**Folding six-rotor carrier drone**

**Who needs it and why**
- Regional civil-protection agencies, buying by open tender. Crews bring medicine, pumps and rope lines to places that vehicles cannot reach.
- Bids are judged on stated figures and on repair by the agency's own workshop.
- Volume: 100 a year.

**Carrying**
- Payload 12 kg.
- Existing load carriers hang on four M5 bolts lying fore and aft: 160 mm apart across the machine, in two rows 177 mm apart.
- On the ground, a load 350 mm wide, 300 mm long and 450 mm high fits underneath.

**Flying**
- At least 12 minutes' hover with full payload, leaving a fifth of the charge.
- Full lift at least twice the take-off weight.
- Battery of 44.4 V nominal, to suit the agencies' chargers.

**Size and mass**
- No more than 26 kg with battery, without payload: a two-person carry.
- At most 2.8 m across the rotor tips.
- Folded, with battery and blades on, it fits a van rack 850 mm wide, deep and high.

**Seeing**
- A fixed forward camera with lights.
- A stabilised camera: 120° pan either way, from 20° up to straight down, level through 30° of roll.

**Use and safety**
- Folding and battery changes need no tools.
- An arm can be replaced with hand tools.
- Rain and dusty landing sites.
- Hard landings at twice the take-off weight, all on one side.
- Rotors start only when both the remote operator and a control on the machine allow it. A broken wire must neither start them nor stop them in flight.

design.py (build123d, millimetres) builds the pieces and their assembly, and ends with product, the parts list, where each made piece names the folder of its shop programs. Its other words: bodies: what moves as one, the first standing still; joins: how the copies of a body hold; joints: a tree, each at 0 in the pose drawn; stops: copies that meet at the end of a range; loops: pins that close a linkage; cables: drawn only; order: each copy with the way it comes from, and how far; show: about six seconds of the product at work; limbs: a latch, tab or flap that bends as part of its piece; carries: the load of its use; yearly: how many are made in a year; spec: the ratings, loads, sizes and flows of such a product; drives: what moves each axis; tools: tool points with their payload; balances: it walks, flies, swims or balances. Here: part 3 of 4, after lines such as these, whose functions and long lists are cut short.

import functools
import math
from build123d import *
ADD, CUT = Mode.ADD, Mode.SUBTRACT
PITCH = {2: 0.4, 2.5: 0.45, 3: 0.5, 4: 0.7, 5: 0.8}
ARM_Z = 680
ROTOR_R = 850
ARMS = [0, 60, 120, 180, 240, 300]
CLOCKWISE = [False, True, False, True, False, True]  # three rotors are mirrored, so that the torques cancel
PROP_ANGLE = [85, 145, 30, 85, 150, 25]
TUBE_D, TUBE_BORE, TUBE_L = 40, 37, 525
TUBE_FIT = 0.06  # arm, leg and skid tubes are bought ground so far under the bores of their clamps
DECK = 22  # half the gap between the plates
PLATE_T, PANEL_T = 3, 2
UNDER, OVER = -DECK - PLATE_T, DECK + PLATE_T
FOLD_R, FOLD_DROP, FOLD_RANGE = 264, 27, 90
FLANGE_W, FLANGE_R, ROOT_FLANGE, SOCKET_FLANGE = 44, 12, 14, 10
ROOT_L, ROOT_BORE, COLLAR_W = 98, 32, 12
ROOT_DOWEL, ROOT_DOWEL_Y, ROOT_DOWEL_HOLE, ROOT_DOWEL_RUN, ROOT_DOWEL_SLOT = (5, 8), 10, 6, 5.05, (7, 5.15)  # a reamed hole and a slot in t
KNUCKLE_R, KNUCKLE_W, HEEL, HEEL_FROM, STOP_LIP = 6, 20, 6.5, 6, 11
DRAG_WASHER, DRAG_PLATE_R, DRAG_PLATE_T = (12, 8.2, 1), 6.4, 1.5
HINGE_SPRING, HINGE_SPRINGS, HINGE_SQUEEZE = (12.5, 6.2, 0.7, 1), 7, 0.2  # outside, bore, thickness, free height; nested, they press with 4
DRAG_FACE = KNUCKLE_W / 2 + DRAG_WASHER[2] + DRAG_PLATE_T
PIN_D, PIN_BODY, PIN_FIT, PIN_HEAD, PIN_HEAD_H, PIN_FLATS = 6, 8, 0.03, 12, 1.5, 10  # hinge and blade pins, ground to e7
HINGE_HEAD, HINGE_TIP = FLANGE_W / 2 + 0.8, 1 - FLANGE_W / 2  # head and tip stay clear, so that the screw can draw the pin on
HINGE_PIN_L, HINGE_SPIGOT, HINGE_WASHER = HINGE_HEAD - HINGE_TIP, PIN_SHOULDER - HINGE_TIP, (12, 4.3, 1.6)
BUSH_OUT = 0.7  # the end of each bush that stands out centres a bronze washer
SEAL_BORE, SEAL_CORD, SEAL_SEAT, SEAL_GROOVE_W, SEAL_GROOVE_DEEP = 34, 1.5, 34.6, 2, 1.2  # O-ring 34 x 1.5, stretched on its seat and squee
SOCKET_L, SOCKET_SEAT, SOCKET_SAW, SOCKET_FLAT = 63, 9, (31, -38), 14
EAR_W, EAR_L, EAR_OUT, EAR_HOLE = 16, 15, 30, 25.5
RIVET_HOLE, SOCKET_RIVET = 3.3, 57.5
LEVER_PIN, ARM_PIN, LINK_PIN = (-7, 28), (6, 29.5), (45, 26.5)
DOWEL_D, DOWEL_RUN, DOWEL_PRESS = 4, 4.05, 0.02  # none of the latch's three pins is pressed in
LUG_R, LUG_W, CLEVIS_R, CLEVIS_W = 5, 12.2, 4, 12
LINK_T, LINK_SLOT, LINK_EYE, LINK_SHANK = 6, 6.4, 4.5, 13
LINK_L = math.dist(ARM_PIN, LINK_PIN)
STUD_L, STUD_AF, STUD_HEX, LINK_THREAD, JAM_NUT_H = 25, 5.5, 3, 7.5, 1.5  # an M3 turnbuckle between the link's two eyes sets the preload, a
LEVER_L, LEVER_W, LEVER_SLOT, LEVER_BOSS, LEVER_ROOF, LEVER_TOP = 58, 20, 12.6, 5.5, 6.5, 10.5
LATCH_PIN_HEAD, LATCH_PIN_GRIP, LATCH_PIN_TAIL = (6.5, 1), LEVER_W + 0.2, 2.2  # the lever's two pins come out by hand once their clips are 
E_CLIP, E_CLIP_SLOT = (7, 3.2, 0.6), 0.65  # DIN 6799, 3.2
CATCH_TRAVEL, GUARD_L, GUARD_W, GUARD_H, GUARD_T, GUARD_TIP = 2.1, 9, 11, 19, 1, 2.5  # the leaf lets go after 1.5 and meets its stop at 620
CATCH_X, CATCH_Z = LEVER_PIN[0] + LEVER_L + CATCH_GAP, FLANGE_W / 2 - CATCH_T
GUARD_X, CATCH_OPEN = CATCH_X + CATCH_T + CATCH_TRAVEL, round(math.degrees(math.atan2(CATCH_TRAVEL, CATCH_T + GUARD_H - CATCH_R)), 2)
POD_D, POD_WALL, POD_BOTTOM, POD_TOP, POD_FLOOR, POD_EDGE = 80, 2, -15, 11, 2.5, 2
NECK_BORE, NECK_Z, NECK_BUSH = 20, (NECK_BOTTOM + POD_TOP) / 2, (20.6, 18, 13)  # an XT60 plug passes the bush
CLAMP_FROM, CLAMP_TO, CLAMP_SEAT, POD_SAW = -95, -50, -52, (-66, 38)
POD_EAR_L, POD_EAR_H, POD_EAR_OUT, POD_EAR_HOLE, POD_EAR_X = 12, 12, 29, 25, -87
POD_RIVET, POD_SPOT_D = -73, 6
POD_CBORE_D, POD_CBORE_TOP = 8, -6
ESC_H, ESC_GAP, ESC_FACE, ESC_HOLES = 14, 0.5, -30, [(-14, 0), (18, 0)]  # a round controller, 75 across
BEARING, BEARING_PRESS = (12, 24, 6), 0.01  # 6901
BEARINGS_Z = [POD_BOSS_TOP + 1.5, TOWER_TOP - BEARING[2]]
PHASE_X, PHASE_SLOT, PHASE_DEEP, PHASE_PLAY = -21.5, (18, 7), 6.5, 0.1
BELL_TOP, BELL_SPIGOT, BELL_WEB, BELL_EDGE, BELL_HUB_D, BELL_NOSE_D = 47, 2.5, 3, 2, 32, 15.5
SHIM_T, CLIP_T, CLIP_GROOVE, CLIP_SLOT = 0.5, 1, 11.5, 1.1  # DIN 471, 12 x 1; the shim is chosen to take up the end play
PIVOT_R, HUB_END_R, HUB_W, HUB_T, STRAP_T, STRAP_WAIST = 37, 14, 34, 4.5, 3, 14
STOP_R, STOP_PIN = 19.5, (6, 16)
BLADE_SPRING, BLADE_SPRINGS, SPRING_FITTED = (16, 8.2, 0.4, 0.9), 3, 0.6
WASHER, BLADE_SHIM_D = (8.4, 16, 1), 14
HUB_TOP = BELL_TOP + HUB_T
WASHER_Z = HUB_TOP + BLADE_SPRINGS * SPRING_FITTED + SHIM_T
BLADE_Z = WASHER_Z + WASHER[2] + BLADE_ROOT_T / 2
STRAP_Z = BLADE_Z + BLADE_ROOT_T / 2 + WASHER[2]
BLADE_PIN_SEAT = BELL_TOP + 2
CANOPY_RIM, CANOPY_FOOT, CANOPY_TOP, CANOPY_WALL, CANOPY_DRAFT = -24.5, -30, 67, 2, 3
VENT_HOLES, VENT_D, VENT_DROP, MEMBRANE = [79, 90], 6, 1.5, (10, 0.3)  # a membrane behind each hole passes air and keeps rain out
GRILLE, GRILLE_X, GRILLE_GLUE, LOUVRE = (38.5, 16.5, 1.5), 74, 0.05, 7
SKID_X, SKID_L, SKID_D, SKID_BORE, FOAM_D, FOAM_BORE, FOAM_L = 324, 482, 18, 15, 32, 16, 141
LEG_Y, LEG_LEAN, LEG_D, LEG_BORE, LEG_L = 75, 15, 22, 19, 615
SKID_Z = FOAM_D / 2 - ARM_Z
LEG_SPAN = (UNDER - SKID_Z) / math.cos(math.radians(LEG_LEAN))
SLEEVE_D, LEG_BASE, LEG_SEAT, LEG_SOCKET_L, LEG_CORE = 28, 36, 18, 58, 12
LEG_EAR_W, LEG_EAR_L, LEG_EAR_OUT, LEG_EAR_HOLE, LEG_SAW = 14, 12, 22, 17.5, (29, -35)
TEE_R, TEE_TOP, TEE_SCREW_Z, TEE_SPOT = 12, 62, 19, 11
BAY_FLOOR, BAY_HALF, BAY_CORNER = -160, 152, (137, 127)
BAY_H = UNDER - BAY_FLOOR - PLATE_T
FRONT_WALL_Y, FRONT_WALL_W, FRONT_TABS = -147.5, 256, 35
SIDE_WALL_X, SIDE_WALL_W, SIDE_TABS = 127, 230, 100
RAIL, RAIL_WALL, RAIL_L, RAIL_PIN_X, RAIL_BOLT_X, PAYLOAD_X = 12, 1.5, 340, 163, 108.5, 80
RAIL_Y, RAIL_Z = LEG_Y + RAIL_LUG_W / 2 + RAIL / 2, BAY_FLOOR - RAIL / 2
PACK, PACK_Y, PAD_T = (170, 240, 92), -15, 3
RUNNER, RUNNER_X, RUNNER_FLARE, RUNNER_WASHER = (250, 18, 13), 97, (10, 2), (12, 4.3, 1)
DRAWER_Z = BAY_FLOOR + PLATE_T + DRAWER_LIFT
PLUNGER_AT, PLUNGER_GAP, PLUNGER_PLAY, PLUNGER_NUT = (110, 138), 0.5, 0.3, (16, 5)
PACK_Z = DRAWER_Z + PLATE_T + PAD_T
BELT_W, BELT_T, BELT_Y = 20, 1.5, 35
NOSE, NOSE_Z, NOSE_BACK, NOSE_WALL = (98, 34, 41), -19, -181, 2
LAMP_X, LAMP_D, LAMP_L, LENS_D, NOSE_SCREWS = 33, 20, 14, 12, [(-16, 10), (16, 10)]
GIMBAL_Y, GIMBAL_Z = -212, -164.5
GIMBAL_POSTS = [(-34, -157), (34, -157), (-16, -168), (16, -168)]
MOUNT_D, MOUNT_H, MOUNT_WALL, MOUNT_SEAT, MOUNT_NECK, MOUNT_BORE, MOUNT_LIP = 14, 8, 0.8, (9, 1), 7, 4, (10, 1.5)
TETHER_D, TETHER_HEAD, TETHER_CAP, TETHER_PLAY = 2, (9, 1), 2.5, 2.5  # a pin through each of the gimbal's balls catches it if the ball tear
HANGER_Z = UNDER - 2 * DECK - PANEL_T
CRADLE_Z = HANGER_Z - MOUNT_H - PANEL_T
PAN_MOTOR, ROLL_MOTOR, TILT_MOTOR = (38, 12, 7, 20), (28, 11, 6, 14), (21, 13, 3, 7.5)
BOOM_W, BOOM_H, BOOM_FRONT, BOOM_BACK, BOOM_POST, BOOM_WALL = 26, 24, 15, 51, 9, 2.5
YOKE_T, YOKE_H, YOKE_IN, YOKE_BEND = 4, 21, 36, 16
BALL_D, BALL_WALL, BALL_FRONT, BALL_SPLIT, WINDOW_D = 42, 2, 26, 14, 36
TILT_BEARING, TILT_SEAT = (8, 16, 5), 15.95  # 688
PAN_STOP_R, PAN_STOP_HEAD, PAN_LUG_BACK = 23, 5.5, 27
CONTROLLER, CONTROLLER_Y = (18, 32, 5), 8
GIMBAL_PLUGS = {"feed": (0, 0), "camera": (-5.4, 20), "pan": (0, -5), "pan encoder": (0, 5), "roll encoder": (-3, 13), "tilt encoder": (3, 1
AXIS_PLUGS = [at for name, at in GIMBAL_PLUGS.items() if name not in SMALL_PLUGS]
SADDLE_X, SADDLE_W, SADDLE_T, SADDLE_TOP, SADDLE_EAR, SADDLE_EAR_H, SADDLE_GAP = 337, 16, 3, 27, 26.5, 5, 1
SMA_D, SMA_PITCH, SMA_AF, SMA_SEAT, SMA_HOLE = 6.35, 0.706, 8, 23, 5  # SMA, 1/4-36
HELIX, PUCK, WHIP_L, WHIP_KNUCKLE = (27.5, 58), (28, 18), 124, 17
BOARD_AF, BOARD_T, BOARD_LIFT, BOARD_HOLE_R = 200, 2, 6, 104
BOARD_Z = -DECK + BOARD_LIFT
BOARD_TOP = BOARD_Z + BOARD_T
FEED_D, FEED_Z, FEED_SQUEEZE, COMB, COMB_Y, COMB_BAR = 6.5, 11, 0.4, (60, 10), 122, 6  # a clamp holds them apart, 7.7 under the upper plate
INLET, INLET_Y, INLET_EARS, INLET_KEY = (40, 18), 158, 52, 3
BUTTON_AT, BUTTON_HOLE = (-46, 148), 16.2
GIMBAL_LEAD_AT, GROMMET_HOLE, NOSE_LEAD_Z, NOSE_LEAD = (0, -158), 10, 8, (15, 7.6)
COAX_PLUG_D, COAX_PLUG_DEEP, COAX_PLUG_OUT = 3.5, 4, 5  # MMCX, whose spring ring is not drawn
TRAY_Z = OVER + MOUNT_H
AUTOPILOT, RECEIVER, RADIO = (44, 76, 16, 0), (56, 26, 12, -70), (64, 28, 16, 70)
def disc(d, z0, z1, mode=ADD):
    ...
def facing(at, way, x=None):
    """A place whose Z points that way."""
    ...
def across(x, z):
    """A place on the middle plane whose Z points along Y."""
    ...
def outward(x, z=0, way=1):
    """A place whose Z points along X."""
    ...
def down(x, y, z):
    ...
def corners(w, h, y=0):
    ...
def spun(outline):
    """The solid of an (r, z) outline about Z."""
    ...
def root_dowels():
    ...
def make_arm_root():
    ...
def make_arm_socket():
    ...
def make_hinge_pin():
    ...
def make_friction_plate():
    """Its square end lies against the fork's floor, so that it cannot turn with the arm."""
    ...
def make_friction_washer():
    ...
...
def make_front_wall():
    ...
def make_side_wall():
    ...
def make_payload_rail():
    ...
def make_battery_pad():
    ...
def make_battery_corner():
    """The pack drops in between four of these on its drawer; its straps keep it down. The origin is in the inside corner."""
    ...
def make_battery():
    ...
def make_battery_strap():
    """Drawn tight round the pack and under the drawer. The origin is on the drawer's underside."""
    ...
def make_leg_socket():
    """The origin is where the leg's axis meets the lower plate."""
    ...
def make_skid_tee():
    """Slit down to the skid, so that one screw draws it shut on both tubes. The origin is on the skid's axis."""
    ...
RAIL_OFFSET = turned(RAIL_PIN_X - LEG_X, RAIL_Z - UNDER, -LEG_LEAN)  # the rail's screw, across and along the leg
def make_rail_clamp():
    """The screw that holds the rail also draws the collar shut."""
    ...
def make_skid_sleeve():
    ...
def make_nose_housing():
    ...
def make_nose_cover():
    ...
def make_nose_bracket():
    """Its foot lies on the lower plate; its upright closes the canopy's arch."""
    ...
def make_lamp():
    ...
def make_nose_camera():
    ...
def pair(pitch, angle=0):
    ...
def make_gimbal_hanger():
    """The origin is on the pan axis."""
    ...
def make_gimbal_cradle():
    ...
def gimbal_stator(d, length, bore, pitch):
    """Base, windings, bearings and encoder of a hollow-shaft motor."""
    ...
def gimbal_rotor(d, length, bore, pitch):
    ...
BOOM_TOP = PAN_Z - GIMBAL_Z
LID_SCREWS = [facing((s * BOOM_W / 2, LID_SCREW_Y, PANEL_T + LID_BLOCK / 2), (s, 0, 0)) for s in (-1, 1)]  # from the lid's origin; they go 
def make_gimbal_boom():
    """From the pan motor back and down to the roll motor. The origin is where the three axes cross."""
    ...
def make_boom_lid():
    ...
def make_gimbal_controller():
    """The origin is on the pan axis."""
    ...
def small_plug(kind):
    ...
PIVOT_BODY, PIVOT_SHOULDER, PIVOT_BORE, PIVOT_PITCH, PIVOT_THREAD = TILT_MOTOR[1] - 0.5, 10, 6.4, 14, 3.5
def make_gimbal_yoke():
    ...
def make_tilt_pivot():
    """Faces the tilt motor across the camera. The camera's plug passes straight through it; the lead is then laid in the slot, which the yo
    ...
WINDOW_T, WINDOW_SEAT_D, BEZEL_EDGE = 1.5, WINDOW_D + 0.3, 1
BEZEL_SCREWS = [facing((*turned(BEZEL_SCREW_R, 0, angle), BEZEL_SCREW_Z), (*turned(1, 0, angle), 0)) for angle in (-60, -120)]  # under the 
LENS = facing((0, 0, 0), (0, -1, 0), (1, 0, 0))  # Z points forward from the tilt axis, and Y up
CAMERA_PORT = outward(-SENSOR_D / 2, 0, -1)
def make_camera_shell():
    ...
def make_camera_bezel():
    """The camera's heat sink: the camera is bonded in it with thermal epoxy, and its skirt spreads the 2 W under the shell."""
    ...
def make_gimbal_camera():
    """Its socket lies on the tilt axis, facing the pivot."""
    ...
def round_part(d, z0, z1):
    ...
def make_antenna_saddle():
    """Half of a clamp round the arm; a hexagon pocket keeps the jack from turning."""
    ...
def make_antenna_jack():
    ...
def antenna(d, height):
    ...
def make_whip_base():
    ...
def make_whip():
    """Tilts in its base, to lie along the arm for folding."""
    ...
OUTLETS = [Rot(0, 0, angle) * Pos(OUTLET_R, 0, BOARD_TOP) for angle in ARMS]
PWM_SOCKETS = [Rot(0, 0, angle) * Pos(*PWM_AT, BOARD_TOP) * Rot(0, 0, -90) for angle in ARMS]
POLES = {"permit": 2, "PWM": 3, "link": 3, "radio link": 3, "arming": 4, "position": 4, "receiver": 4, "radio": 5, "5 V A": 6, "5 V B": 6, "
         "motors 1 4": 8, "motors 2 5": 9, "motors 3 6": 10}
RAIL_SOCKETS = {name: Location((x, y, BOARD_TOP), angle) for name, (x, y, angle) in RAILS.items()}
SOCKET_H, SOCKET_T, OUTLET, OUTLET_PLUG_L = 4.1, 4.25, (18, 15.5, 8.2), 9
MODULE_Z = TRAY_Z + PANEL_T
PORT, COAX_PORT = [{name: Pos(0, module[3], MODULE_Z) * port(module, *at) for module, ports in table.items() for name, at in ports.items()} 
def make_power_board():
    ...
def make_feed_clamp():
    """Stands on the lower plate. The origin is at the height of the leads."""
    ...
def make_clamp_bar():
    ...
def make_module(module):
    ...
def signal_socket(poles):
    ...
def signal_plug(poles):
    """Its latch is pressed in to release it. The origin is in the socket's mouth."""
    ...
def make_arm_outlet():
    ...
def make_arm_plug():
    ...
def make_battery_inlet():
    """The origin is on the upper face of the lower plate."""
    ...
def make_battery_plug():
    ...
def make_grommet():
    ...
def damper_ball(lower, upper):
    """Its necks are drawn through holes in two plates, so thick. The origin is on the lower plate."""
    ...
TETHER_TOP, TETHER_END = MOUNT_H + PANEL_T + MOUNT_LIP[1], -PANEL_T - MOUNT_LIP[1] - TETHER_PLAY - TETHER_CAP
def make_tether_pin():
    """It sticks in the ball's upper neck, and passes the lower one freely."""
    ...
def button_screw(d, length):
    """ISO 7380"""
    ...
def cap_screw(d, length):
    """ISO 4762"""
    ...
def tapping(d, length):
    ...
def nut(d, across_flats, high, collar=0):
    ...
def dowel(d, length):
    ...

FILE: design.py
WRAPPED_BUSH_BORE = 6  # shaft diameter
WRAPPED_BUSH_OD = 8  # housing bore
WRAPPED_BUSH_L = 10  # length
WRAPPED_BUSH_WALL = 1.0  # wall thickness
WRAPPED_BUSH_CH = 0.6  # length of the 20 degree lead-in outside


def make_wrapped_bush_bush():
    lead = WRAPPED_BUSH_CH * math.tan(math.radians(20))
    with BuildPart() as bush:
        Cylinder(WRAPPED_BUSH_OD / 2, WRAPPED_BUSH_L, align=(Align.CENTER, Align.CENTER, Align.MIN))
        chamfer(bush.edges().filter_by(GeomType.CIRCLE), WRAPPED_BUSH_CH, lead, reference=bush.faces().filter_by(GeomType.CYLINDER)[0])
        Cylinder(WRAPPED_BUSH_BORE / 2, 3 * WRAPPED_BUSH_L, mode=Mode.SUBTRACT)
        chamfer(bush.edges().filter_by(GeomType.CIRCLE).filter_by(lambda e: abs(e.radius - WRAPPED_BUSH_BORE / 2) < 0.01), 0.2 * WRAPPED_BUSH_WALL)
        with Locations((0, -WRAPPED_BUSH_OD / 2, 0)):
            Box(0.1 + 0.008 * WRAPPED_BUSH_OD, WRAPPED_BUSH_OD, 3 * WRAPPED_BUSH_L, mode=Mode.SUBTRACT)  # the joint
    return bush.part


def disc_spring(d, bore, thick, free):
    """Drawn unloaded."""
    with BuildPart() as spring:
        spun([(d / 2, 0), (d / 2, thick), (bore / 2, free), (bore / 2, free - thick)])
    return spring.part


def make_latch_pin():
    with BuildPart() as pin:
        disc(LATCH_PIN_HEAD[0], -LATCH_PIN_HEAD[1], 0)
        disc(DOWEL_D, 0, LATCH_PIN_GRIP)
        disc(E_CLIP[1], LATCH_PIN_GRIP, LATCH_PIN_GRIP + E_CLIP_SLOT)
        disc(DOWEL_D, LATCH_PIN_GRIP + E_CLIP_SLOT, LATCH_PIN_GRIP + LATCH_PIN_TAIL)
        chamfer(pin.edges().sort_by(Axis.Z)[-1], 0.4)
    return pin.part


def make_e_clip():
    d, groove, thick = E_CLIP
    with BuildPart() as clip:
        with BuildSketch():
            Circle(d / 2)
            Circle(groove / 2, mode=CUT)
            Polygon((0, -0.42 * groove), (groove / 2, -0.42 * groove), (d / 2, -groove / 2), (d / 2, groove / 2), (groove / 2, 0.42 * groove), (0, 0.42 * groove), align=None, mode=CUT)
        extrude(amount=thick)
    return clip.part


def o_ring(bore, cord):
    with BuildPart() as ring:
        Torus((bore + cord) / 2, cord / 2)
    return ring.part


def make_insert():
    with BuildPart() as insert:
        disc(4, -4, 0)
        disc(3, -4, 0, CUT)
    return insert.part


def make_circlip():
    inner = CLIP_GROOVE / 2
    with BuildPart() as ring:
        with BuildSketch():
            with Locations((0, 0.36)):
                Circle(inner + 1.44)
            with Locations((-3.35, -0.6 * inner), (3.35, -0.6 * inner)):
                Rectangle(3.4, inner + 3.3, align=(Align.CENTER, Align.MAX))
            Circle(inner + 3.3, mode=Mode.INTERSECT)
            Circle(inner, mode=CUT)
            Rectangle(3.3, 2 * inner + 3.3, align=(Align.CENTER, Align.MAX), mode=CUT)
            holes(1.7, [(-3.35, -6.5), (3.35, -6.5)])
        extrude(amount=CLIP_T)
    return ring.part


def bearing_rings(bore, outside, width):
    race = bore + 0.32 * (outside - bore)
    return tube(race, bore, width), tube(outside, race + 0.2, width)


BLIND_RIVET_D = 3.2  # body diameter
BLIND_RIVET_GRIP = 3.65  # clamp and tube; the catch's stop adds its thickness
BLIND_RIVET_HEAD = 6.7  # head diameter
BLIND_RIVET_RIM = 0.45  # thickness of the head's rim, over the sheet
BLIND_RIVET_CROWN = 1.3  # height of the head over the sheet
BLIND_RIVET_SINK = 0.0  # depth of the 120 degree countersink, 0 for a dome head
BLIND_RIVET_BULB = 4.6  # diameter of the set blind end
BLIND_RIVET_MANDREL = 2  # mandrel diameter


def make_blind_rivet_body(grip):
    bore, back = BLIND_RIVET_MANDREL / 2, -grip
    with BuildPart() as body:
        with BuildSketch(Plane.XZ):
            with BuildLine():
                Polyline((BLIND_RIVET_HEAD / 2, BLIND_RIVET_RIM), (BLIND_RIVET_HEAD / 2, 0), (BLIND_RIVET_D / 2, -BLIND_RIVET_SINK), (BLIND_RIVET_D / 2, back))
                Spline((BLIND_RIVET_D / 2, back), (BLIND_RIVET_BULB / 2, back - 0.4 * BLIND_RIVET_D), (0.54 * BLIND_RIVET_D, back - BLIND_RIVET_D), tangents=((1, 0), (-0.2, -1)))  # swollen by the mandrel
                Polyline((0.54 * BLIND_RIVET_D, back - BLIND_RIVET_D), (bore, back - BLIND_RIVET_D), (bore, BLIND_RIVET_CROWN))
                ThreePointArc((bore, BLIND_RIVET_CROWN), (0.32 * BLIND_RIVET_HEAD, BLIND_RIVET_RIM + 0.72 * (BLIND_RIVET_CROWN - BLIND_RIVET_RIM)), (BLIND_RIVET_HEAD / 2, BLIND_RIVET_RIM))
            make_face()
        revolve(axis=Axis.Z)
    return body.part


def make_blind_rivet_mandrel(grip):
    top, tail = 0.3 * BLIND_RIVET_CROWN, -grip - BLIND_RIVET_D
    with BuildPart() as mandrel:
        with Locations((0, 0, (top + tail) / 2)):
            Cylinder(BLIND_RIVET_MANDREL / 2, top - tail)  # broken off inside the head
        with Locations((0, 0, tail - 0.2 * BLIND_RIVET_D)):
            Cylinder(0.46 * BLIND_RIVET_D, 0.4 * BLIND_RIVET_D)
        fillet(mandrel.edges().group_by(Axis.Z)[0], 0.25 * BLIND_RIVET_D)
    return mandrel.part


PANEL_PUSH_BUTTON_BARREL = 16  # barrel thread, major diameter
PANEL_PUSH_BUTTON_HEAD = 18  # head diameter
PANEL_PUSH_BUTTON_HEAD_H = 2  # head height
PANEL_PUSH_BUTTON_BUTTON = 12  # button diameter
PANEL_PUSH_BUTTON_RAISE = 0.3  # how far the button stands above the head
PANEL_PUSH_BUTTON_TRAVEL = 2.5  # button travel
PANEL_PUSH_BUTTON_THREAD_L = 15  # threaded length behind the panel's front
PANEL_PUSH_BUTTON_DEPTH = 26  # depth behind the panel's front, without the tabs
PANEL_PUSH_BUTTON_TABS = [[-4.0, 0], [0, 0], [4.0, 0], [0, -4.0], [0, 4.0]]  # tabs' places, x and y
PANEL_PUSH_BUTTON_TAB_L = 7  # tab length
PANEL_PUSH_BUTTON_NUT = 18  # nut across flats
PANEL_PUSH_BUTTON_PANEL = 2  # panel thickness for which the nut is drawn
PANEL_PUSH_BUTTON_RING = [14.4]  # diameter of the light ring, on lit sizes


def make_panel_push_button_body():
    with BuildPart() as body:
        with Locations((0, 0, PANEL_PUSH_BUTTON_HEAD_H / 2)):
            Cylinder(PANEL_PUSH_BUTTON_HEAD / 2, PANEL_PUSH_BUTTON_HEAD_H)
        chamfer(body.edges().sort_by(Axis.Z)[-1], 0.8)
        with Locations((0, 0, -PANEL_PUSH_BUTTON_THREAD_L / 2)):
            Cylinder(PANEL_PUSH_BUTTON_BARREL / 2, PANEL_PUSH_BUTTON_THREAD_L)
        with Locations((0, 0, -PANEL_PUSH_BUTTON_DEPTH / 2)):
            Cylinder(PANEL_PUSH_BUTTON_BARREL / 2 - 1, PANEL_PUSH_BUTTON_DEPTH)  # plastic switch block
        with Locations(*[(x, y, -PANEL_PUSH_BUTTON_DEPTH - PANEL_PUSH_BUTTON_TAB_L / 2) for x, y in PANEL_PUSH_BUTTON_TABS]):
            Box(0.5, 2.2 if PANEL_PUSH_BUTTON_BARREL < 14 else 2.8, PANEL_PUSH_BUTTON_TAB_L)
        with Locations(*[Location((x, y, -PANEL_PUSH_BUTTON_DEPTH - PANEL_PUSH_BUTTON_TAB_L + 2), (0, 90, 0)) for x, y in PANEL_PUSH_BUTTON_TABS]):
            Cylinder(0.6, 1, mode=Mode.SUBTRACT)
        for ring in PANEL_PUSH_BUTTON_RING:  # light ring round the button
            with Locations((0, 0, PANEL_PUSH_BUTTON_HEAD_H)):
                Cylinder(ring / 2, 0.5, mode=Mode.SUBTRACT)
        with Locations((0, 0, PANEL_PUSH_BUTTON_HEAD_H - 2.6 - PANEL_PUSH_BUTTON_TRAVEL)):
            Cylinder(PANEL_PUSH_BUTTON_BUTTON / 2 + 0.1, 9, align=(Align.CENTER, Align.CENTER, Align.MIN), mode=Mode.SUBTRACT)
    return body.part


def make_panel_push_button_button():
    with BuildPart() as button:
        with Locations((0, 0, PANEL_PUSH_BUTTON_HEAD_H - 2.5)):
            Cylinder(PANEL_PUSH_BUTTON_BUTTON / 2, 2.5 + PANEL_PUSH_BUTTON_RAISE, align=(Align.CENTER, Align.CENTER, Align.MIN))
        fillet(button.edges().sort_by(Axis.Z)[-1], 0.25)
    return button.part


def make_panel_push_button_nut():
    with BuildPart() as nut:
        with BuildSketch(Plane.XY.offset(-PANEL_PUSH_BUTTON_PANEL)):
            RegularPolygon(PANEL_PUSH_BUTTON_NUT / 2, 6, major_radius=False)
            Circle(PANEL_PUSH_BUTTON_BARREL / 2 + 0.04, mode=Mode.SUBTRACT)
        extrude(amount=-3)
    return nut.part

INDEX_PLUNGER_D = 10  # body's thread
INDEX_PLUNGER_PITCH = 1  # thread pitch, fine
INDEX_PLUNGER_PIN = 5  # pin diameter, hardened, -0.02 to -0.05
INDEX_PLUNGER_TRAVEL = 5  # the pin stands out by, and draws back by
INDEX_PLUNGER_THREAD = 17  # thread length under the hexagon
INDEX_PLUNGER_AF = 13  # hexagon across flats
INDEX_PLUNGER_HEX = 6  # hexagon height
INDEX_PLUNGER_KNOB = 21  # knob diameter
INDEX_PLUNGER_KNOBH = 20  # knob height


def make_index_plunger_body():
    with BuildPart() as body:
        Cylinder(INDEX_PLUNGER_D / 2, INDEX_PLUNGER_THREAD, align=(Align.CENTER, Align.CENTER, Align.MAX))
        chamfer(body.edges().group_by(Axis.Z)[0], 0.6 * INDEX_PLUNGER_PITCH)
        with BuildSketch():
            RegularPolygon(INDEX_PLUNGER_AF / 2, 6, major_radius=False)
        extrude(amount=INDEX_PLUNGER_HEX)
        Cylinder(INDEX_PLUNGER_PIN / 2 + 0.03, 4 * INDEX_PLUNGER_THREAD, mode=Mode.SUBTRACT)
    return body.part


def make_index_plunger_plunger():
    low, r = INDEX_PLUNGER_HEX + 0.3, INDEX_PLUNGER_KNOB / 2  # the knob's underside
    with BuildPart() as plunger:
        with Locations((0, 0, -INDEX_PLUNGER_THREAD - INDEX_PLUNGER_TRAVEL)):
            Cylinder(INDEX_PLUNGER_PIN / 2, INDEX_PLUNGER_THREAD + INDEX_PLUNGER_TRAVEL + low + 1, align=(Align.CENTER, Align.CENTER, Align.MIN))
        chamfer(plunger.edges().group_by(Axis.Z)[0], 0.08 * INDEX_PLUNGER_PIN)
        with BuildSketch(Plane.XZ):
            with BuildLine():
                neck = Spline((0.62 * r, low), (0.94 * r, low + 0.55 * INDEX_PLUNGER_KNOBH), tangents=((-0.1, 1), (1, 0.9)))
                rim = ThreePointArc(neck @ 1, (r, low + 0.65 * INDEX_PLUNGER_KNOBH), (0.93 * r, low + 0.76 * INDEX_PLUNGER_KNOBH))
                crown = Spline(rim @ 1, (0, low + INDEX_PLUNGER_KNOBH), tangents=((-0.6, 0.5), (-1, 0)))
                Polyline(crown @ 1, (0, low), neck @ 0)
            make_face()
        revolve(axis=Axis.Z)
    return plunger.part


# ======== Where everything stands
CENTRE = Pos(0, 0, ARM_Z)
FLIP = Rot(180, 0, 0)
ARM = [CENTRE * Rot(0, 0, angle) for angle in ARMS]
FOLD = [arm * Pos(FOLD_R, 0, 0) for arm in ARM]
POD = [arm * Pos(ROTOR_R, 0, 0) for arm in ARM]
ROTOR = [pod * Rot(0, 0, prop - angle) for pod, prop, angle in zip(POD, PROP_ANGLE, ARMS)]
PIVOT = [rotor * Rot(0, 0, half) * Pos(PIVOT_R, 0, 0) for rotor in ROTOR for half in (0, 180)]
LINK_SLANT = math.degrees(math.atan2(ARM_PIN[1] - LINK_PIN[1], LINK_PIN[0] - ARM_PIN[0]))
LINK = [fold * across(*ARM_PIN) * Rot(0, 0, LINK_SLANT) for fold in FOLD]
CATCH = [fold * Pos(CATCH_X, 0, CATCH_Z) for fold in FOLD]
LEG = [CENTRE * Pos(x, y, UNDER) * Rot(0, 0, 0 if x > 0 else 180) * Rot(0, -LEG_LEAN, 0) for x, y in LEG_SPOTS]
COLLAR = [leg * Pos(0, 0, RAIL_OFFSET[1]) * (Pos() if x * y > 0 else FLIP) for leg, (x, y) in zip(LEG, LEG_SPOTS)]
TEE = [leg * Pos(0, 0, -LEG_SPAN) for leg in LEG]
SKID = [CENTRE * across(s * SKID_X, SKID_Z) for s in (-1, 1)]
NOSE_AT = CENTRE * facing((0, NOSE_BACK, NOSE_Z), (0, -1, 0), (1, 0, 0))
GIMBAL = CENTRE * Pos(0, GIMBAL_Y, GIMBAL_Z)
PAN_AT = CENTRE * down(0, GIMBAL_Y, CRADLE_Z)
ROLL_AT = GIMBAL * facing((0, BOOM_BACK - BOOM_POST, 0), (0, -1, 0), (1, 0, 0))
TILT_AT = GIMBAL * facing((YOKE_IN, 0, 0), (-1, 0, 0), (0, 0, 1))
PIVOT_AT = GIMBAL * facing((-YOKE_IN, 0, 0), (1, 0, 0), (0, 0, -1))
LENS_AT = GIMBAL * LENS
LID_AT = GIMBAL * Pos(0, 0, BOOM_TOP - BOOM_H)
SADDLE = [ARM[k] * Pos(SADDLE_X, 0, 0) * side for k in (4, 5) for side in (Pos(), FLIP)]
BUTTON = CENTRE * down(*BUTTON_AT, UNDER)
CONTROLLER_AT = LID_AT * Pos(0, 0, PANEL_T + CONTROLLER[2])
PLUNGER = CENTRE * down(*PLUNGER_AT, DRAWER_Z - PLUNGER_GAP - INDEX_PLUNGER_THREAD)
RUNNERS = [CENTRE * Location((s * RUNNER_X, 0, BAY_FLOOR + PLATE_T), -90 * s) for s in (-1, 1)]
RUNNER_TOP = BAY_FLOOR + PLATE_T + RUNNER[2]
SPRING_STACK = [Pos(0, 0, HUB_TOP + k * SPRING_FITTED) * (down(0, 0, BLADE_SPRING[3]) if k % 2 else Pos()) for k in range(BLADE_SPRINGS)]
SOCKETS = [("PWM", place) for place in PWM_SOCKETS] + list(RAIL_SOCKETS.items())
PLUGS = [(name, place * Pos(0, 0, SOCKET_H)) for name, place in SOCKETS] + list(PORT.items())


def coded(table, poles):
    """The places of the sockets or plugs that have so many poles."""
    return [CENTRE * place for name, place in table if POLES[name] == poles]


def on_hinge(side, y):
    """A place on a fold's axis, facing away from the middle."""
    return facing((0, side * y, -FOLD_DROP), (0, side, 0), (1, 0, 0))


def on(spots, z):
    """Upright places at a height above the arm plane."""
    return [CENTRE * Pos(x, y, z) for x, y in spots]


def under(spots, z):
    return [place * FLIP for place in on(spots, z)]


if __name__ == "__main__":
    lower_plate, upper_plate, standoff, canopy, canopy_block, grille = make_lower_plate(), make_upper_plate(), make_standoff(), make_canopy(), make_canopy_block(), make_vent_grille()
    root, socket, hinge_pin, bush, seal = make_arm_root(), make_arm_socket(), make_hinge_pin(), make_wrapped_bush_bush(), o_ring(SEAL_BORE, SEAL_CORD)
    gland, root_dowel, catch, link_eye, stud, jam_nut = make_root_gland(), dowel(*ROOT_DOWEL), make_safety_catch(), make_link_eye(), make_link_stud(), nut(3, 5.5, JAM_NUT_H)
    friction_plate, friction_washer, hinge_spring, hinge_washer = make_friction_plate(), make_friction_washer(), disc_spring(*HINGE_SPRING), tube(*HINGE_WASHER)
    lever, link, latch_pin, e_clip, clevis_pin, catch_stop = make_latch_lever(), make_latch_link(), make_latch_pin(), make_e_clip(), dowel(DOWEL_D, CLEVIS_W), make_catch_stop()
    (rivet, mandrel), (socket_rivet, socket_mandrel) = [(make_blind_rivet_body(grip), make_blind_rivet_mandrel(grip)) for grip in (BLIND_RIVET_GRIP, BLIND_RIVET_GRIP + GUARD_T)]
    arm_tube, antenna_tube, pod, esc = make_arm_tube(), make_arm_tube(True), make_motor_pod(), make_speed_controller()
    base, stator, magnet_ring, bell, shaft = make_motor_base(), make_stator(), make_magnet_ring(), make_motor_bell(), make_motor_shaft()
    (inner_ring, outer_ring), shim, circlip = bearing_rings(*BEARING), tube(18, BEARING[0] + 0.06, SHIM_T), make_circlip()
    hub, strap, blade_pin, washer = make_hub_plate(), make_hub_strap(), make_blade_pin(), tube(WASHER[1], WASHER[0], WASHER[2])
    blade_ccw, blade_cw, stop_pin = make_blade_ccw(), make_blade_cw(), dowel(*STOP_PIN)
    blade_bush, blade_spring, blade_shim = make_blade_bush(), disc_spring(*BLADE_SPRING), tube(BLADE_SHIM_D, PIN_BODY + 0.06, SHIM_T)
    leg_socket, leg, tee, rail_clamp = make_leg_socket(), tube(LEG_D - TUBE_FIT, LEG_BORE, LEG_L), make_skid_tee(), make_rail_clamp()
    skid, sleeve, rail, bay_post, side_wall, belt = tube(SKID_D - TUBE_FIT, SKID_BORE, SKID_L), make_skid_sleeve(), make_payload_rail(), make_bay_post(), make_side_wall(), make_battery_strap()
    lamp, insert, saddle, jack = make_lamp(), make_insert(), make_antenna_saddle(), make_antenna_jack()
    gimbal_mount, tray_mount, tether_pin, tether_cap = damper_ball(PANEL_T, PANEL_T), damper_ball(PLATE_T, PANEL_T), make_tether_pin(), tube(TETHER_HEAD[0], TETHER_D, TETHER_CAP)
    outlet, arm_plug, spacer = make_arm_outlet(), make_arm_plug(), tube(6, 3.2, BOARD_LIFT)
    m3_nut, m4_nut, tapping_screw = nut(3, 5.5, 2.4, 1.6), nut(4, 7, 3.2, 1.8), tapping(2.2, 9.5)
    (tilt_inner, tilt_outer), phase_plug, neck_bush = bearing_rings(*TILT_BEARING), make_phase_plug(), tube(*NECK_BUSH)
    battery_corner, corner_screw, membrane = make_battery_corner(), tapping(3.5, 13), round_part(MEMBRANE[0], -MEMBRANE[1], 0)
    runner, runner_washer, plunger_nut = make_drawer_runner(), tube(*RUNNER_WASHER), nut(INDEX_PLUNGER_D, *PLUNGER_NUT)
    camera_plug, axis_plug = small_plug("camera"), small_plug("axis")
    coax_plug = round_part(COAX_PLUG_D, -COAX_PLUG_DEEP, COAX_PLUG_OUT)

    assembly = Compound(children=[
        CENTRE * Pos(0, 0, UNDER) * lower_plate,  # Lower plate-1
        CENTRE * Pos(0, 0, DECK) * upper_plate,  # Upper plate-1
        *[p * standoff for p in on(STANDOFFS, -DECK) + on(GIMBAL_POSTS, UNDER - 2 * DECK)],  # Standoff
        *[p * button_screw(4, 10) for p in under(ROOT_SCREWS + STANDOFFS, UNDER)],  # Lower frame screw
        *[p * button_screw(4, 10) for p in on(STANDOFFS, OVER)],  # Upper frame screw
        *[p * button_screw(5, 12) for p in on(ROOT_SCREWS, OVER)],  # Root screw
        CENTRE * canopy,  # Canopy-1
        *[CENTRE * vent_place(s, GRILLE_X) * Pos(0, 0, GRILLE_GLUE) * grille for s in (1, -1)],  # Vent grille
        *[CENTRE * p * Pos(0, 0, -CANOPY_WALL - GRILLE_GLUE) * membrane for p in VENT_PLACES],  # Vent membrane
        *[CENTRE * p * canopy_block for p in BLOCK_PLACES],  # Canopy block
        *[p * button_screw(3, 10) for p in under(BLOCK_SCREWS, UNDER)],  # Block screw
        *[CENTRE * p * button_screw(3, 8) for p in SKIRT_SCREWS],  # Canopy screw

        *[p * root for p in FOLD],  # Arm root
        *[p * outward(SEAL_CORD / 2 - SEAL_GROOVE_DEEP) * seal for p in FOLD],  # Fold seal
        *[p * outward(-ROOT_L) * gland for p in FOLD],  # Root gland
        *[p * Pos(x, y, UNDER) * root_dowel for p in FOLD for x, y in root_dowels()],  # Root dowel
        *[p * socket for p in FOLD],  # Arm socket
        *[p * on_hinge(s, KNUCKLE_W / 2 + BUSH_OUT - WRAPPED_BUSH_L) * bush for p in FOLD for s in (-1, 1)],  # Hinge bush
        *[p * on_hinge(s, KNUCKLE_W / 2) * friction_washer for p in FOLD for s in (-1, 1)],  # Friction washer
        *[p * on_hinge(s, DRAG_FACE - DRAG_PLATE_T) * friction_plate for p in FOLD for s in (-1, 1)],  # Friction plate
        *[p * on_hinge(1, DRAG_FACE + k * HINGE_SPRING[2]) * hinge_spring for p in FOLD for k in range(HINGE_SPRINGS)],  # Hinge spring
        *[p * on_hinge(1, HINGE_HEAD) * FLIP * hinge_pin for p in FOLD],  # Hinge pin
        *[p * on_hinge(-1, FLANGE_W / 2) * hinge_washer for p in FOLD],  # Hinge washer
        *[p * on_hinge(-1, FLANGE_W / 2 + HINGE_WASHER[2]) * button_screw(4, 8) for p in FOLD],  # Hinge screw
        *[p * across(SOCKET_L - EAR_L / 2, -EAR_HOLE) * Pos(0, 0, EAR_W / 2) * cap_screw(4, 16) for p in FOLD],  # Socket screw
        *[p * Pos(LEVER_PIN[0], 0, LEVER_PIN[1]) * lever for p in FOLD],  # Latch lever
        *[p * Pos(0, 0, -LINK_T / 2) * link for p in LINK],  # Latch link
        *[p * Pos(LINK_L, 0, -LINK_T / 2) * Rot(0, 0, 180) * link_eye for p in LINK],  # Link eye
        *[p * outward(LINK_L / 2) * stud for p in LINK],  # Link stud
        *[p * outward(LINK_SHANK) * jam_nut for p in LINK],  # Link nut
        *[p * outward(LINK_L - LINK_SHANK, 0, -1) * jam_nut for p in LINK],  # Eye nut
        *[p * catch for p in CATCH],  # Safety catch
        *[p * Pos(GUARD_X, 0, FLANGE_W / 2) * catch_stop for p in FOLD],  # Catch stop
        *[p * across(*LEVER_PIN) * Pos(0, 0, -LEVER_W / 2) * latch_pin for p in FOLD],  # Lever pin
        *[p * across(*LINK_PIN) * Pos(0, 0, -LEVER_W / 2) * latch_pin for p in FOLD],  # Link pin
        *[p * across(*at) * Pos(0, 0, LATCH_PIN_GRIP - LEVER_W / 2) * e_clip for p in FOLD for at in (LEVER_PIN, LINK_PIN)],  # Latch clip
        *[p * across(*ARM_PIN) * Pos(0, 0, -CLEVIS_W / 2) * clevis_pin for p in FOLD],  # Clevis pin
        *[p * Pos(TUBE_FROM, 0, 0) * arm_tube for p in ARM[:4]],  # Arm tube
        *[p * Pos(TUBE_FROM, 0, 0) * antenna_tube for p in ARM[4:]],  # Front arm tube

        *[p * pod for p in POD],  # Motor pod
        *[p * outward(CLAMP_SEAT, NECK_Z) * neck_bush for p in POD],  # Neck bush
        *[p * Pos(POD_EAR_X, s * POD_EAR_HOLE, POD_EAR_H / 2) * cap_screw(3, 12) for p in POD for s in (-1, 1)],  # Pod screw
        *[p * Pos(POD_RIVET, 0, FLANGE_W / 2) * rivet for p in POD],  # Pod rivet
        *[p * Pos(POD_RIVET, 0, FLANGE_W / 2) * mandrel for p in POD],  # Rivet mandrel
        *[p * Pos(SOCKET_RIVET, 0, FLANGE_W / 2 + GUARD_T) * socket_rivet for p in FOLD],  # Socket rivet
        *[p * Pos(SOCKET_RIVET, 0, FLANGE_W / 2 + GUARD_T) * socket_mandrel for p in FOLD],  # Socket mandrel
        *[p * esc for p in POD],  # Speed controller
        *[p * down(x, y, POD_BOTTOM) * button_screw(3, 6) for p in POD for x, y in ESC_HOLES],  # Controller screw
        *[p * base for p in POD],  # Motor base
        *[p * Pos(PHASE_X, 0, 0) * phase_plug for p in POD],  # Phase plug
        *[p * down(x, y, POD_CBORE_TOP) * cap_screw(4, 16) for p in POD for x, y in MOTOR_HOLES],  # Motor screw
        *[p * stator for p in POD],  # Stator
        *[p * Pos(0, 0, z) * outer_ring for p in POD for z in BEARINGS_Z],  # Motor bearing outer
        *[p * Pos(0, 0, z) * inner_ring for p in POD for z in BEARINGS_Z],  # Motor bearing inner
        *[p * magnet_ring for p in ROTOR],  # Magnet ring
        *[p * bell for p in ROTOR],  # Motor bell
        *[p * shaft for p in ROTOR],  # Motor shaft
        *[p * Pos(0, 0, CLIP_Z + CLIP_T) * shim for p in ROTOR],  # Shaft shim
        *[p * Pos(0, 0, CLIP_Z) * circlip for p in ROTOR],  # Shaft circlip

        *[p * Pos(0, 0, BELL_TOP) * hub for p in ROTOR],  # Hub plate
        *[p * Pos(x, y, HUB_TOP) * button_screw(3, 10) for p in ROTOR for x, y in PROP_HOLES],  # Hub screw
        *[p * Pos(x, y, BELL_TOP) * stop_pin for p in ROTOR for x, y in BLADE_STOPS],  # Blade stop
        *[p * Pos(0, 0, BLADE_PIN_SEAT) * blade_pin for p in PIVOT],  # Blade pin
        *[p * place * blade_spring for p in PIVOT for place in SPRING_STACK],  # Blade spring
        *[p * Pos(0, 0, WASHER_Z - SHIM_T) * blade_shim for p in PIVOT],  # Blade shim
        *[p * Pos(0, 0, z) * washer for p in PIVOT for z in (WASHER_Z, STRAP_Z - WASHER[2])],  # Blade washer
        *[p * Pos(0, 0, BLADE_Z) * blade_bush for p in PIVOT],  # Blade bush
        *[p * Pos(0, 0, BLADE_Z) * blade_ccw for k, p in enumerate(PIVOT) if not CLOCKWISE[k // 2]],  # Blade CCW
        *[p * Pos(0, 0, BLADE_Z) * blade_cw for k, p in enumerate(PIVOT) if CLOCKWISE[k // 2]],  # Blade CW
        *[p * Pos(0, 0, STRAP_Z) * strap for p in ROTOR],  # Hub strap
        *[p * Pos(0, 0, STRAP_Z + STRAP_T) * button_screw(4, 8) for p in PIVOT],  # Blade screw

        *[p * leg_socket for p in LEG],  # Leg socket
        *[p * button_screw(5, 12) for p in on(LEG_SCREWS, -DECK)],  # Leg screw
        *[p * across(LEG_EAR_HOLE, LEG_EAR_L / 2 - LEG_SOCKET_L) * Pos(0, 0, LEG_EAR_W / 2) * cap_screw(4, 16) for p in LEG],  # Leg pinch screw
        *[p * Pos(0, 0, -LEG_SEAT - LEG_L) * leg for p in LEG],  # Leg tube
        *[p * rail_clamp for p in COLLAR],  # Rail clamp
        *[p * tee for p in TEE],  # Skid tee
        *[p * outward(TEE_SPOT, TEE_SCREW_Z) * cap_screw(4, 20) for p in TEE],  # Tee screw
        *[p * Pos(0, 0, -SKID_L / 2) * skid for p in SKID],  # Skid tube
        *[p * Pos(0, 0, z) * sleeve for p in SKID for z in (-SKID_L / 2, SKID_L / 2 - FOAM_L)],  # Skid sleeve

        CENTRE * Pos(0, 0, BAY_FLOOR) * make_bay_floor(),  # Bay floor-1
        CENTRE * facing((0, FRONT_WALL_Y, UNDER - BAY_H / 2), (0, -1, 0), (1, 0, 0)) * make_front_wall(),  # Front wall-1
        *[CENTRE * outward(s * SIDE_WALL_X, UNDER - BAY_H / 2) * side_wall for s in (-1, 1)],  # Side wall
        *[p * bay_post for p in on(POSTS, UNDER - BAY_H)],  # Bay post
        *[p * button_screw(4, 10) for p in on(POSTS, -DECK) + under(POSTS, BAY_FLOOR)],  # Post screw
        *[CENTRE * Rot(0, 0, angle) * Pos(0, RAIL_Y, RAIL_Z) * rail for angle in (180, 0)],  # Payload rail
        *[CENTRE * facing((x, y, RAIL_Z), (0, y, 0)) * button_screw(4, 16) for x, y in corners(2 * RAIL_PIN_X, 2 * (RAIL_Y + RAIL_WALL) - RAIL)],  # Rail screw
        *[p * button_screw(4, 25) for p in under(RAIL_BOLTS, BAY_FLOOR - RAIL_WALL)],  # Floor bolt
        *[p * runner for p in RUNNERS],  # Drawer runner
        *[p * runner_washer for p in on(RAIL_BOLTS, RUNNER_TOP)],  # Runner washer
        *[p * m4_nut for p in on(RAIL_BOLTS, RUNNER_TOP + RUNNER_WASHER[2])],  # Floor nut
        PLUNGER * make_index_plunger_body(),  # Plunger body-1
        PLUNGER * make_index_plunger_plunger(),  # Plunger pin-1
        *[p * plunger_nut for p in under([PLUNGER_AT], BAY_FLOOR) + on([PLUNGER_AT], BAY_FLOOR + PLATE_T)],  # Plunger nut
        CENTRE * Pos(0, 0, DRAWER_Z) * make_battery_drawer(),  # Battery drawer-1
        CENTRE * Pos(0, PACK_Y, PACK_Z - PAD_T) * make_battery_pad(),  # Battery pad-1
        *[CENTRE * p * battery_corner for p in CORNER_PLACES],  # Battery corner
        *[p * corner_screw for p in under(CORNER_SCREWS, DRAWER_Z)],  # Corner screw
        CENTRE * Pos(0, PACK_Y, PACK_Z) * make_battery(),  # Battery-1
        *[p * belt for p in on([(0, -BELT_Y), (0, BELT_Y)], DRAWER_Z)],  # Battery strap

        CENTRE * Pos(0, 0, -DECK) * make_nose_bracket(),  # Nose bracket-1
        NOSE_AT * make_nose_housing(),  # Nose housing-1
        NOSE_AT * make_nose_cover(),  # Nose cover-1
        *[NOSE_AT * down(x, y, 0) * insert for x, y in NOSE_SCREWS],  # Nose insert
        *[NOSE_AT * down(x, y, -NOSE_WALL - PANEL_T) * button_screw(3, 8) for x, y in NOSE_SCREWS],  # Nose screw
        *[NOSE_AT * Pos(s * LAMP_X, 0, NOSE[2] - NOSE_WALL) * lamp for s in (-1, 1)],  # Lamp
        NOSE_AT * Pos(0, 0, NOSE[2] - NOSE_WALL) * make_nose_camera(),  # Nose camera-1

        *[p * button_screw(4, 12) for p in on(GIMBAL_POSTS, PANEL_T - DECK)],  # Bracket screw
        CENTRE * Pos(0, GIMBAL_Y, HANGER_Z) * make_gimbal_hanger(),  # Gimbal hanger-1
        *[p * button_screw(4, 10) for p in under(GIMBAL_POSTS, HANGER_Z)],  # Hanger screw
        *[p * gimbal_mount for p in on(GIMBAL_MOUNTS, HANGER_Z - MOUNT_H)],  # Silicone mount
        *[p * tether_pin for p in on(GIMBAL_MOUNTS, HANGER_Z - MOUNT_H)],  # Tether pin
        *[p * tether_cap for p in on(GIMBAL_MOUNTS, HANGER_Z - MOUNT_H + TETHER_END)],  # Tether cap
        CENTRE * Pos(0, GIMBAL_Y, CRADLE_Z) * make_gimbal_cradle(),  # Gimbal cradle-1
        PAN_AT * Pos(0, PAN_STOP_R, 0) * cap_screw(3, 8),  # Pan stop-1
        PAN_AT * down(0, PAN_STOP_R, -PANEL_T) * m3_nut,  # Pan stop nut-1
        PAN_AT * gimbal_stator(*PAN_MOTOR),  # Pan stator-1
        PAN_AT * gimbal_rotor(*PAN_MOTOR),  # Pan rotor-1
        *[PAN_AT * down(x, y, -PANEL_T) * cap_screw(2, 5) for x, y in pair(PAN_MOTOR[3])],  # Pan stator screw
        *[PAN_AT * Pos(x, y, PAN_MOTOR[1] + BOOM_WALL) * cap_screw(2, 5) for x, y in pair(PAN_MOTOR[3], 90)],  # Pan rotor screw
        GIMBAL * make_gimbal_boom(),  # Gimbal boom-1
        LID_AT * make_boom_lid(),  # Boom lid-1
        *[LID_AT * p * tapping_screw for p in LID_SCREWS],  # Lid screw
        LID_AT * Pos(0, 0, PANEL_T) * make_gimbal_controller(),  # Gimbal controller-1
        CONTROLLER_AT * Pos(*GIMBAL_PLUGS["feed"]) * small_plug("feed"),  # Gimbal plug-1
        *[CONTROLLER_AT * Pos(x, y) * axis_plug for x, y in AXIS_PLUGS],  # Axis plug
        *[p * camera_plug for p in (LENS_AT * CAMERA_PORT, CONTROLLER_AT * Pos(*GIMBAL_PLUGS["camera"]))],  # Camera plug
        ROLL_AT * gimbal_stator(*ROLL_MOTOR),  # Roll stator-1
        ROLL_AT * gimbal_rotor(*ROLL_MOTOR),  # Roll rotor-1
        *[ROLL_AT * down(x, y, -BOOM_POST) * cap_screw(2, 12) for x, y in pair(ROLL_MOTOR[3])],  # Roll stator screw
        *[ROLL_AT * Pos(x, y, ROLL_MOTOR[1] + YOKE_T) * cap_screw(2, 6) for x, y in pair(ROLL_MOTOR[3], 90)],  # Roll rotor screw
        GIMBAL * make_gimbal_yoke(),  # Gimbal yoke-1
        TILT_AT * gimbal_stator(*TILT_MOTOR),  # Tilt stator-1
        TILT_AT * gimbal_rotor(*TILT_MOTOR),  # Tilt rotor-1
        PIVOT_AT * make_tilt_pivot(),  # Tilt pivot-1
        *[p * down(x, y, 2 - YOKE_T) * cap_screw(2, 5) for p, pitch in ((TILT_AT, TILT_MOTOR[3]), (PIVOT_AT, PIVOT_PITCH)) for x, y in pair(pitch)],  # Yoke screw
        *[TILT_AT * Pos(x, y, TILT_MOTOR[1] + 3) * cap_screw(2, 6) for x, y in pair(TILT_MOTOR[3], 90)],  # Tilt rotor screw
        PIVOT_AT * Pos(0, 0, TILT_MOTOR[1]) * tilt_inner,  # Tilt bearing inner-1
        PIVOT_AT * Pos(0, 0, TILT_MOTOR[1]) * tilt_outer,  # Tilt bearing outer-1
        GIMBAL * make_camera_shell(),  # Camera shell-1
        LENS_AT * make_camera_bezel(),  # Camera bezel-1
        *[LENS_AT * p * cap_screw(2, 5) for p in BEZEL_SCREWS],  # Bezel screw

        LENS_AT * make_gimbal_camera(),  # Gimbal camera-1
        LENS_AT * round_part(WINDOW_D, BALL_FRONT - WINDOW_T, BALL_FRONT),  # Camera window-1

        *[p * saddle for p in SADDLE],  # Antenna saddle
        *[p * Pos(0, s * SADDLE_EAR, SADDLE_EAR_H + SADDLE_GAP / 2) * cap_screw(3, 16) for p in SADDLE[::2] for s in (-1, 1)],  # Saddle screw
        *[p * Pos(0, s * SADDLE_EAR, SADDLE_EAR_H + SADDLE_GAP / 2) * m3_nut for p in SADDLE[1::2] for s in (1, -1)],  # Saddle nut
        *[p * jack for p in SADDLE[:3]],  # Antenna jack
        SADDLE[0] * Pos(0, 0, SADDLE_TOP) * antenna(*HELIX),  # Satellite antenna-1
        SADDLE[1] * Pos(0, 0, SADDLE_TOP) * make_whip_base(),  # Whip base-1
        SADDLE[1] * Pos(0, 0, SADDLE_TOP) * make_whip(),  # Whip antenna-1
        SADDLE[2] * Pos(0, 0, SADDLE_TOP) * antenna(*PUCK),  # Stub antenna-1

        CENTRE * Pos(0, 0, BOARD_Z) * make_power_board(),  # Power board-1
        *[p * spacer for p in on(BOARD_HOLES, -DECK)],  # Board spacer
        *[p * button_screw(3, 16) for p in on(BOARD_HOLES, BOARD_TOP)],  # Board screw
        *[p * m3_nut for p in under(BOARD_HOLES, UNDER)],  # Board nut
        *[CENTRE * p * outlet for p in OUTLETS],  # Arm outlet
        *[CENTRE * p * arm_plug for p in OUTLETS],  # Arm plug
        *[p * signal_socket(2) for p in coded(SOCKETS, 2)],  # Signal socket 2P
        *[p * signal_socket(3) for p in coded(SOCKETS, 3)],  # Signal socket 3P
        *[p * signal_socket(4) for p in coded(SOCKETS, 4)],  # Signal socket 4P
        *[p * signal_socket(5) for p in coded(SOCKETS, 5)],  # Signal socket 5P
        *[p * signal_socket(6) for p in coded(SOCKETS, 6)],  # Signal socket 6P
        *[p * signal_socket(7) for p in coded(SOCKETS, 7)],  # Signal socket 7P
        *[p * signal_socket(8) for p in coded(SOCKETS, 8)],  # Signal socket 8P
        *[p * signal_socket(9) for p in coded(SOCKETS, 9)],  # Signal socket 9P
        *[p * signal_socket(10) for p in coded(SOCKETS, 10)],  # Signal socket 10P
        *[p * signal_plug(2) for p in coded(PLUGS, 2)],  # Signal plug 2P
        *[p * signal_plug(3) for p in coded(PLUGS, 3)],  # Signal plug 3P
        *[p * signal_plug(4) for p in coded(PLUGS, 4)],  # Signal plug 4P
        *[p * signal_plug(5) for p in coded(PLUGS, 5)],  # Signal plug 5P
        *[p * signal_plug(6) for p in coded(PLUGS, 6)],  # Signal plug 6P
        *[p * signal_plug(7) for p in coded(PLUGS, 7)],  # Signal plug 7P
        *[p * signal_plug(8) for p in coded(PLUGS, 8)],  # Signal plug 8P
        *[p * signal_plug(9) for p in coded(PLUGS, 9)],  # Signal plug 9P
        *[p * signal_plug(10) for p in coded(PLUGS, 10)],  # Signal plug 10P
        *[CENTRE * p * coax_plug for p in COAX_PORT.values()],  # Coax plug
        CENTRE * Pos(0, INLET_Y, -DECK) * make_battery_inlet(),  # Battery inlet-1
        CENTRE * Pos(0, INLET_Y, -DECK) * make_battery_plug(),  # Battery plug-1
        *[p * button_screw(3, 8) for p in under(INLET_HOLES, UNDER)],  # Inlet screw
        CENTRE * Pos(0, COMB_Y, FEED_Z) * make_feed_clamp(),  # Feed clamp-1
        CENTRE * Pos(0, COMB_Y, FEED_Z) * make_clamp_bar(),  # Clamp bar-1
        *[p * corner_screw for p in under(COMB_SCREWS, UNDER) + on(COMB_SCREWS, FEED_Z + COMB_BAR)],  # Clamp screw
        BUTTON * make_panel_push_button_body(),  # Arming switch-1
        BUTTON * make_panel_push_button_button(),  # Arming button-1
        BUTTON * Pos(0, 0, PANEL_PUSH_BUTTON_PANEL - PLATE_T) * make_panel_push_button_nut(),  # Arming nut-1
        CENTRE * Pos(*GIMBAL_LEAD_AT, UNDER) * make_grommet(),  # Grommet-1
        CENTRE * Pos(0, 0, TRAY_Z) * make_avionics_tray(),  # Avionics tray-1
        *[p * tray_mount for p in on(TRAY_HOLES, OVER)],  # Tray mount
        *[p * button_screw(3, 6) for p in under(MODULE_HOLES, TRAY_Z)],  # Tray screw
        CENTRE * Pos(0, AUTOPILOT[3], MODULE_Z) * make_module(AUTOPILOT),  # Flight controller-1
        CENTRE * Pos(0, RECEIVER[3], MODULE_Z) * make_module(RECEIVER),  # Satellite receiver-1
        CENTRE * Pos(0, RADIO[3], MODULE_Z) * make_module(RADIO),  # Radio-1
    ])


# ======== The product
def made(folder, material, finish, **more):
    return {"folder": folder, "material": material, "finish": finish, **more}


def unit(name, material, finish, grams, **more):
    return {"bought": name, "material": material, "finish": finish, "grams": grams, **more}


def standard(name, finish="blackened stainless steel"):
    return {"bought": name, "finish": finish}


def female(d, spots, z0, z1, pitch=None):
    return [{"male": False, "d": d, "pitch": pitch or PITCH[d], "from": [x, y, z0], "to": [x, y, z1]} for x, y in spots]


def gimbal_motor(axis, name, size, grams):
    return {f"{axis} stator": unit(name, "copper on silicon steel", GREY, 0.6 * grams, threads=female(2, pair(size[3]), 0, 3.6)),
            f"{axis} rotor": unit(name, "aluminium and steel", GREY, 0.4 * grams, threads=female(2, pair(size[3], 90), size[1], size[1] - 3.6))}


ALU, HARD_ALU, STAINLESS = "aluminium 6061-T6", "aluminium 7075-T6", "stainless steel 420"
LAMINATE = "phenolic laminate"
CARBON, BLACK, GREY, BLUE, NYLON = "#232325 plastic", "#2b2b2d anodised", "#5c5c5e anodised", "#6f6fa8 anodised", "#3c3c3e plastic"
SMA = female(SMA_D, [(0, 0)], 0, 7, SMA_PITCH)
BUTTON_NAME = "panel push button 16 mm, latching, flush, 3 A, lit 12 V"
RIVET_NAME, SOCKET_RIVET_NAME = [f"blind rivet 3.2 x 8, dome head, aluminium, as set in a grip of {grip:g}" for grip in (BLIND_RIVET_GRIP, BLIND_RIVET_GRIP + GUARD_T)]
PLUNGER_NAME = "index plunger M10x1, pin 5, travel 5, no rest position"
MOUNT_NAME = "hollow silicone damper ball 14 x 8, 30 Shore A, 0.5 N/mm, for 7 mm holes in plates of"
TETHER_NAME = "anti-drop pin with push-on cap, for damper balls with a 4 mm bore"
WHIP_NAME = "tilting whip antenna 2.4 GHz with a friction hinge, 124 long, SMA"
OUTRUNNER = "frameless brushless outrunner motor 7220, 120 KV, 50 V, 2400 W"

pieces = {
    "Lower plate": made("lower_plate", LAMINATE, CARBON),
    "Upper plate": made("upper_plate", LAMINATE, CARBON),
    "Standoff": made("standoff", ALU, BLACK),
    "Canopy": made("canopy", "ASA", "#7d7e80 plastic"),
    "Vent grille": made("vent_grille", "PA12", CARBON),
    "Canopy block": made("canopy_block", ALU, "aluminium"),
    "Arm root": made("arm_root", ALU, GREY),
    "Arm socket": made("arm_socket", ALU, GREY),
    "Hinge pin": made("hinge_pin", STAINLESS, "stainless steel"),
    "Friction plate": made("friction_plate", "stainless steel 304", "stainless steel"),
    "Friction washer": made("friction_washer", "phosphor bronze", "bronze"),
    "Latch lever": made("latch_lever", HARD_ALU, BLUE),
    "Latch link": made("latch_link", HARD_ALU, BLACK),
    "Link eye": made("link_eye", HARD_ALU, BLACK),
    "Safety catch": made("safety_catch", "stainless spring steel 301", "stainless steel", flexible=True),
    "Catch stop": made("catch_stop", "stainless steel 304", "stainless steel"),
    "Motor pod": made("motor_pod", ALU, BLACK),
    "Motor base": made("motor_base", ALU, BLACK),
    "Motor bell": made("motor_bell", ALU, BLACK),
    "Motor shaft": made("motor_shaft", STAINLESS, "stainless steel"),
    "Hub plate": made("hub_plate", HARD_ALU, BLACK),
    "Hub strap": made("hub_strap", HARD_ALU, GREY),
    "Blade pin": made("blade_pin", STAINLESS, "stainless steel"),
    "Blade bush": made("blade_bush", "brass C360", "brass"),
    "Blade CCW": made("blade_ccw", "PA6-GF30", "#8b8b8d plastic"),
    "Blade CW": made("blade_cw", "PA6-GF30", "#8b8b8d plastic"),
    "Leg socket": made("leg_socket", ALU, BLACK),
    "Rail clamp": made("rail_clamp", ALU, GREY),
    "Skid tee": made("skid_tee", ALU, BLACK),
    "Skid sleeve": made("skid_sleeve", "foam", "#6a6a6c rubber"),
    "Bay floor": made("bay_floor", LAMINATE, CARBON),
    "Front wall": made("front_wall", LAMINATE, CARBON),
    "Side wall": made("side_wall", LAMINATE, CARBON),
    "Bay post": made("bay_post", ALU, "#55557c anodised"),
    "Payload rail": made("payload_rail", ALU, GREY),
    "Battery drawer": made("battery_drawer", LAMINATE, CARBON),
    "Drawer runner": made("drawer_runner", "acetal (POM)", "black plastic"),
    "Battery pad": made("battery_pad", "foam", "black rubber"),
    "Battery corner": made("battery_corner", "PA12", NYLON),
    "Nose bracket": made("nose_bracket", "aluminium 5052-H32", BLACK),
    "Nose housing": made("nose_housing", "PA12", "#4c4c4e plastic"),
    "Nose cover": made("nose_cover", "PA12", NYLON),
    "Gimbal hanger": made("gimbal_hanger", LAMINATE, CARBON),
    "Gimbal cradle": made("gimbal_cradle", LAMINATE, CARBON),
    "Gimbal boom": made("gimbal_boom", "PA12", "#58585a plastic"),
    "Boom lid": made("boom_lid", "PA12", "#58585a plastic"),
    "Gimbal yoke": made("gimbal_yoke", "PA12", NYLON),
    "Tilt pivot": made("tilt_pivot", ALU, GREY),
    "Camera shell": made("camera_shell", "PA12", NYLON),
    "Camera bezel": made("camera_bezel", ALU, "#3c3c3e anodised"),
    "Antenna saddle": made("antenna_saddle", "PA12", NYLON),
    "Avionics tray": made("avionics_tray", LAMINATE, CARBON),
    "Power board": made("power_board", "FR4", "green"),
    "Feed clamp": made("feed_clamp", "PA12", NYLON),
    "Clamp bar": made("clamp_bar", "PA12", NYLON),

    "Arm tube": unit(f"carbon fibre tube 40 x 37, ground to e8, {TUBE_L} long", "carbon fibre", CARBON, 148),
    "Front arm tube": unit(f"carbon fibre tube 40 x 37, ground to e8, {TUBE_L} long, cross-drilled for the antenna leads", "carbon fibre", CARBON, 148),
    "Leg tube": unit(f"carbon fibre tube 22 x 19, ground to e8, {LEG_L} long", "carbon fibre", CARBON, 92),
    "Skid tube": unit(f"carbon fibre tube 18 x 15, ground to e8, {SKID_L} long", "carbon fibre", CARBON, 58),
    "Fold seal": standard("ORING 34x1.5", "black rubber"),
    "Link stud": unit("turnbuckle stud M3 x 25, right and left hand, hexagon 5.5", "alloy steel", "blackened steel", 1.6,
                      threads=[{"male": True, "d": 3, "pitch": PITCH[3], "from": [0, 0, s * STUD_HEX / 2], "to": [0, 0, s * STUD_L / 2]} for s in (-1, 1)]),
    "Eye nut": unit("thin nut ISO 4035 M3, left hand, A2", "stainless steel 304", "blackened stainless steel", 0.23, threads=female(3, [(0, 0)], 0, JAM_NUT_H)),
    "Vent membrane": unit("self-adhesive vent 10 x 0.3, 6 open, membrane on a polyester backing", "polyester", "black plastic", 0.03),
    "Root gland": unit("slit rubber sealing insert for five leads, for a 32 mm hole", "rubber", "black rubber", 10),
    "Neck bush": unit("push-in rubber cable sleeve for a 20 mm hole, 13 long", "rubber", "black rubber", 1.5),
    "Phase plug": unit("flanged motor plug, three 3.5 mm bullet contacts, 60 A", "PA6 and brass", "yellow plastic", 5),
    "Hinge bush": unit("wrapped composite bush 6 x 8 x 10", "mild steel strip with sintered bronze and PTFE lining", "tin-plated steel", 1.65),
    "Hinge spring": unit("disc spring DIN 2093 A, 12.5 x 6.2 x 0.7, 660 N", "stainless spring steel 301", "stainless steel", 0.51, flexible=True),
    "Pod rivet": unit(RIVET_NAME, "aluminium AlMg3.5", "aluminium", 0.19, set=True),
    "Rivet mandrel": unit(RIVET_NAME, "mild steel", "zinc steel", 0.22, set=True),
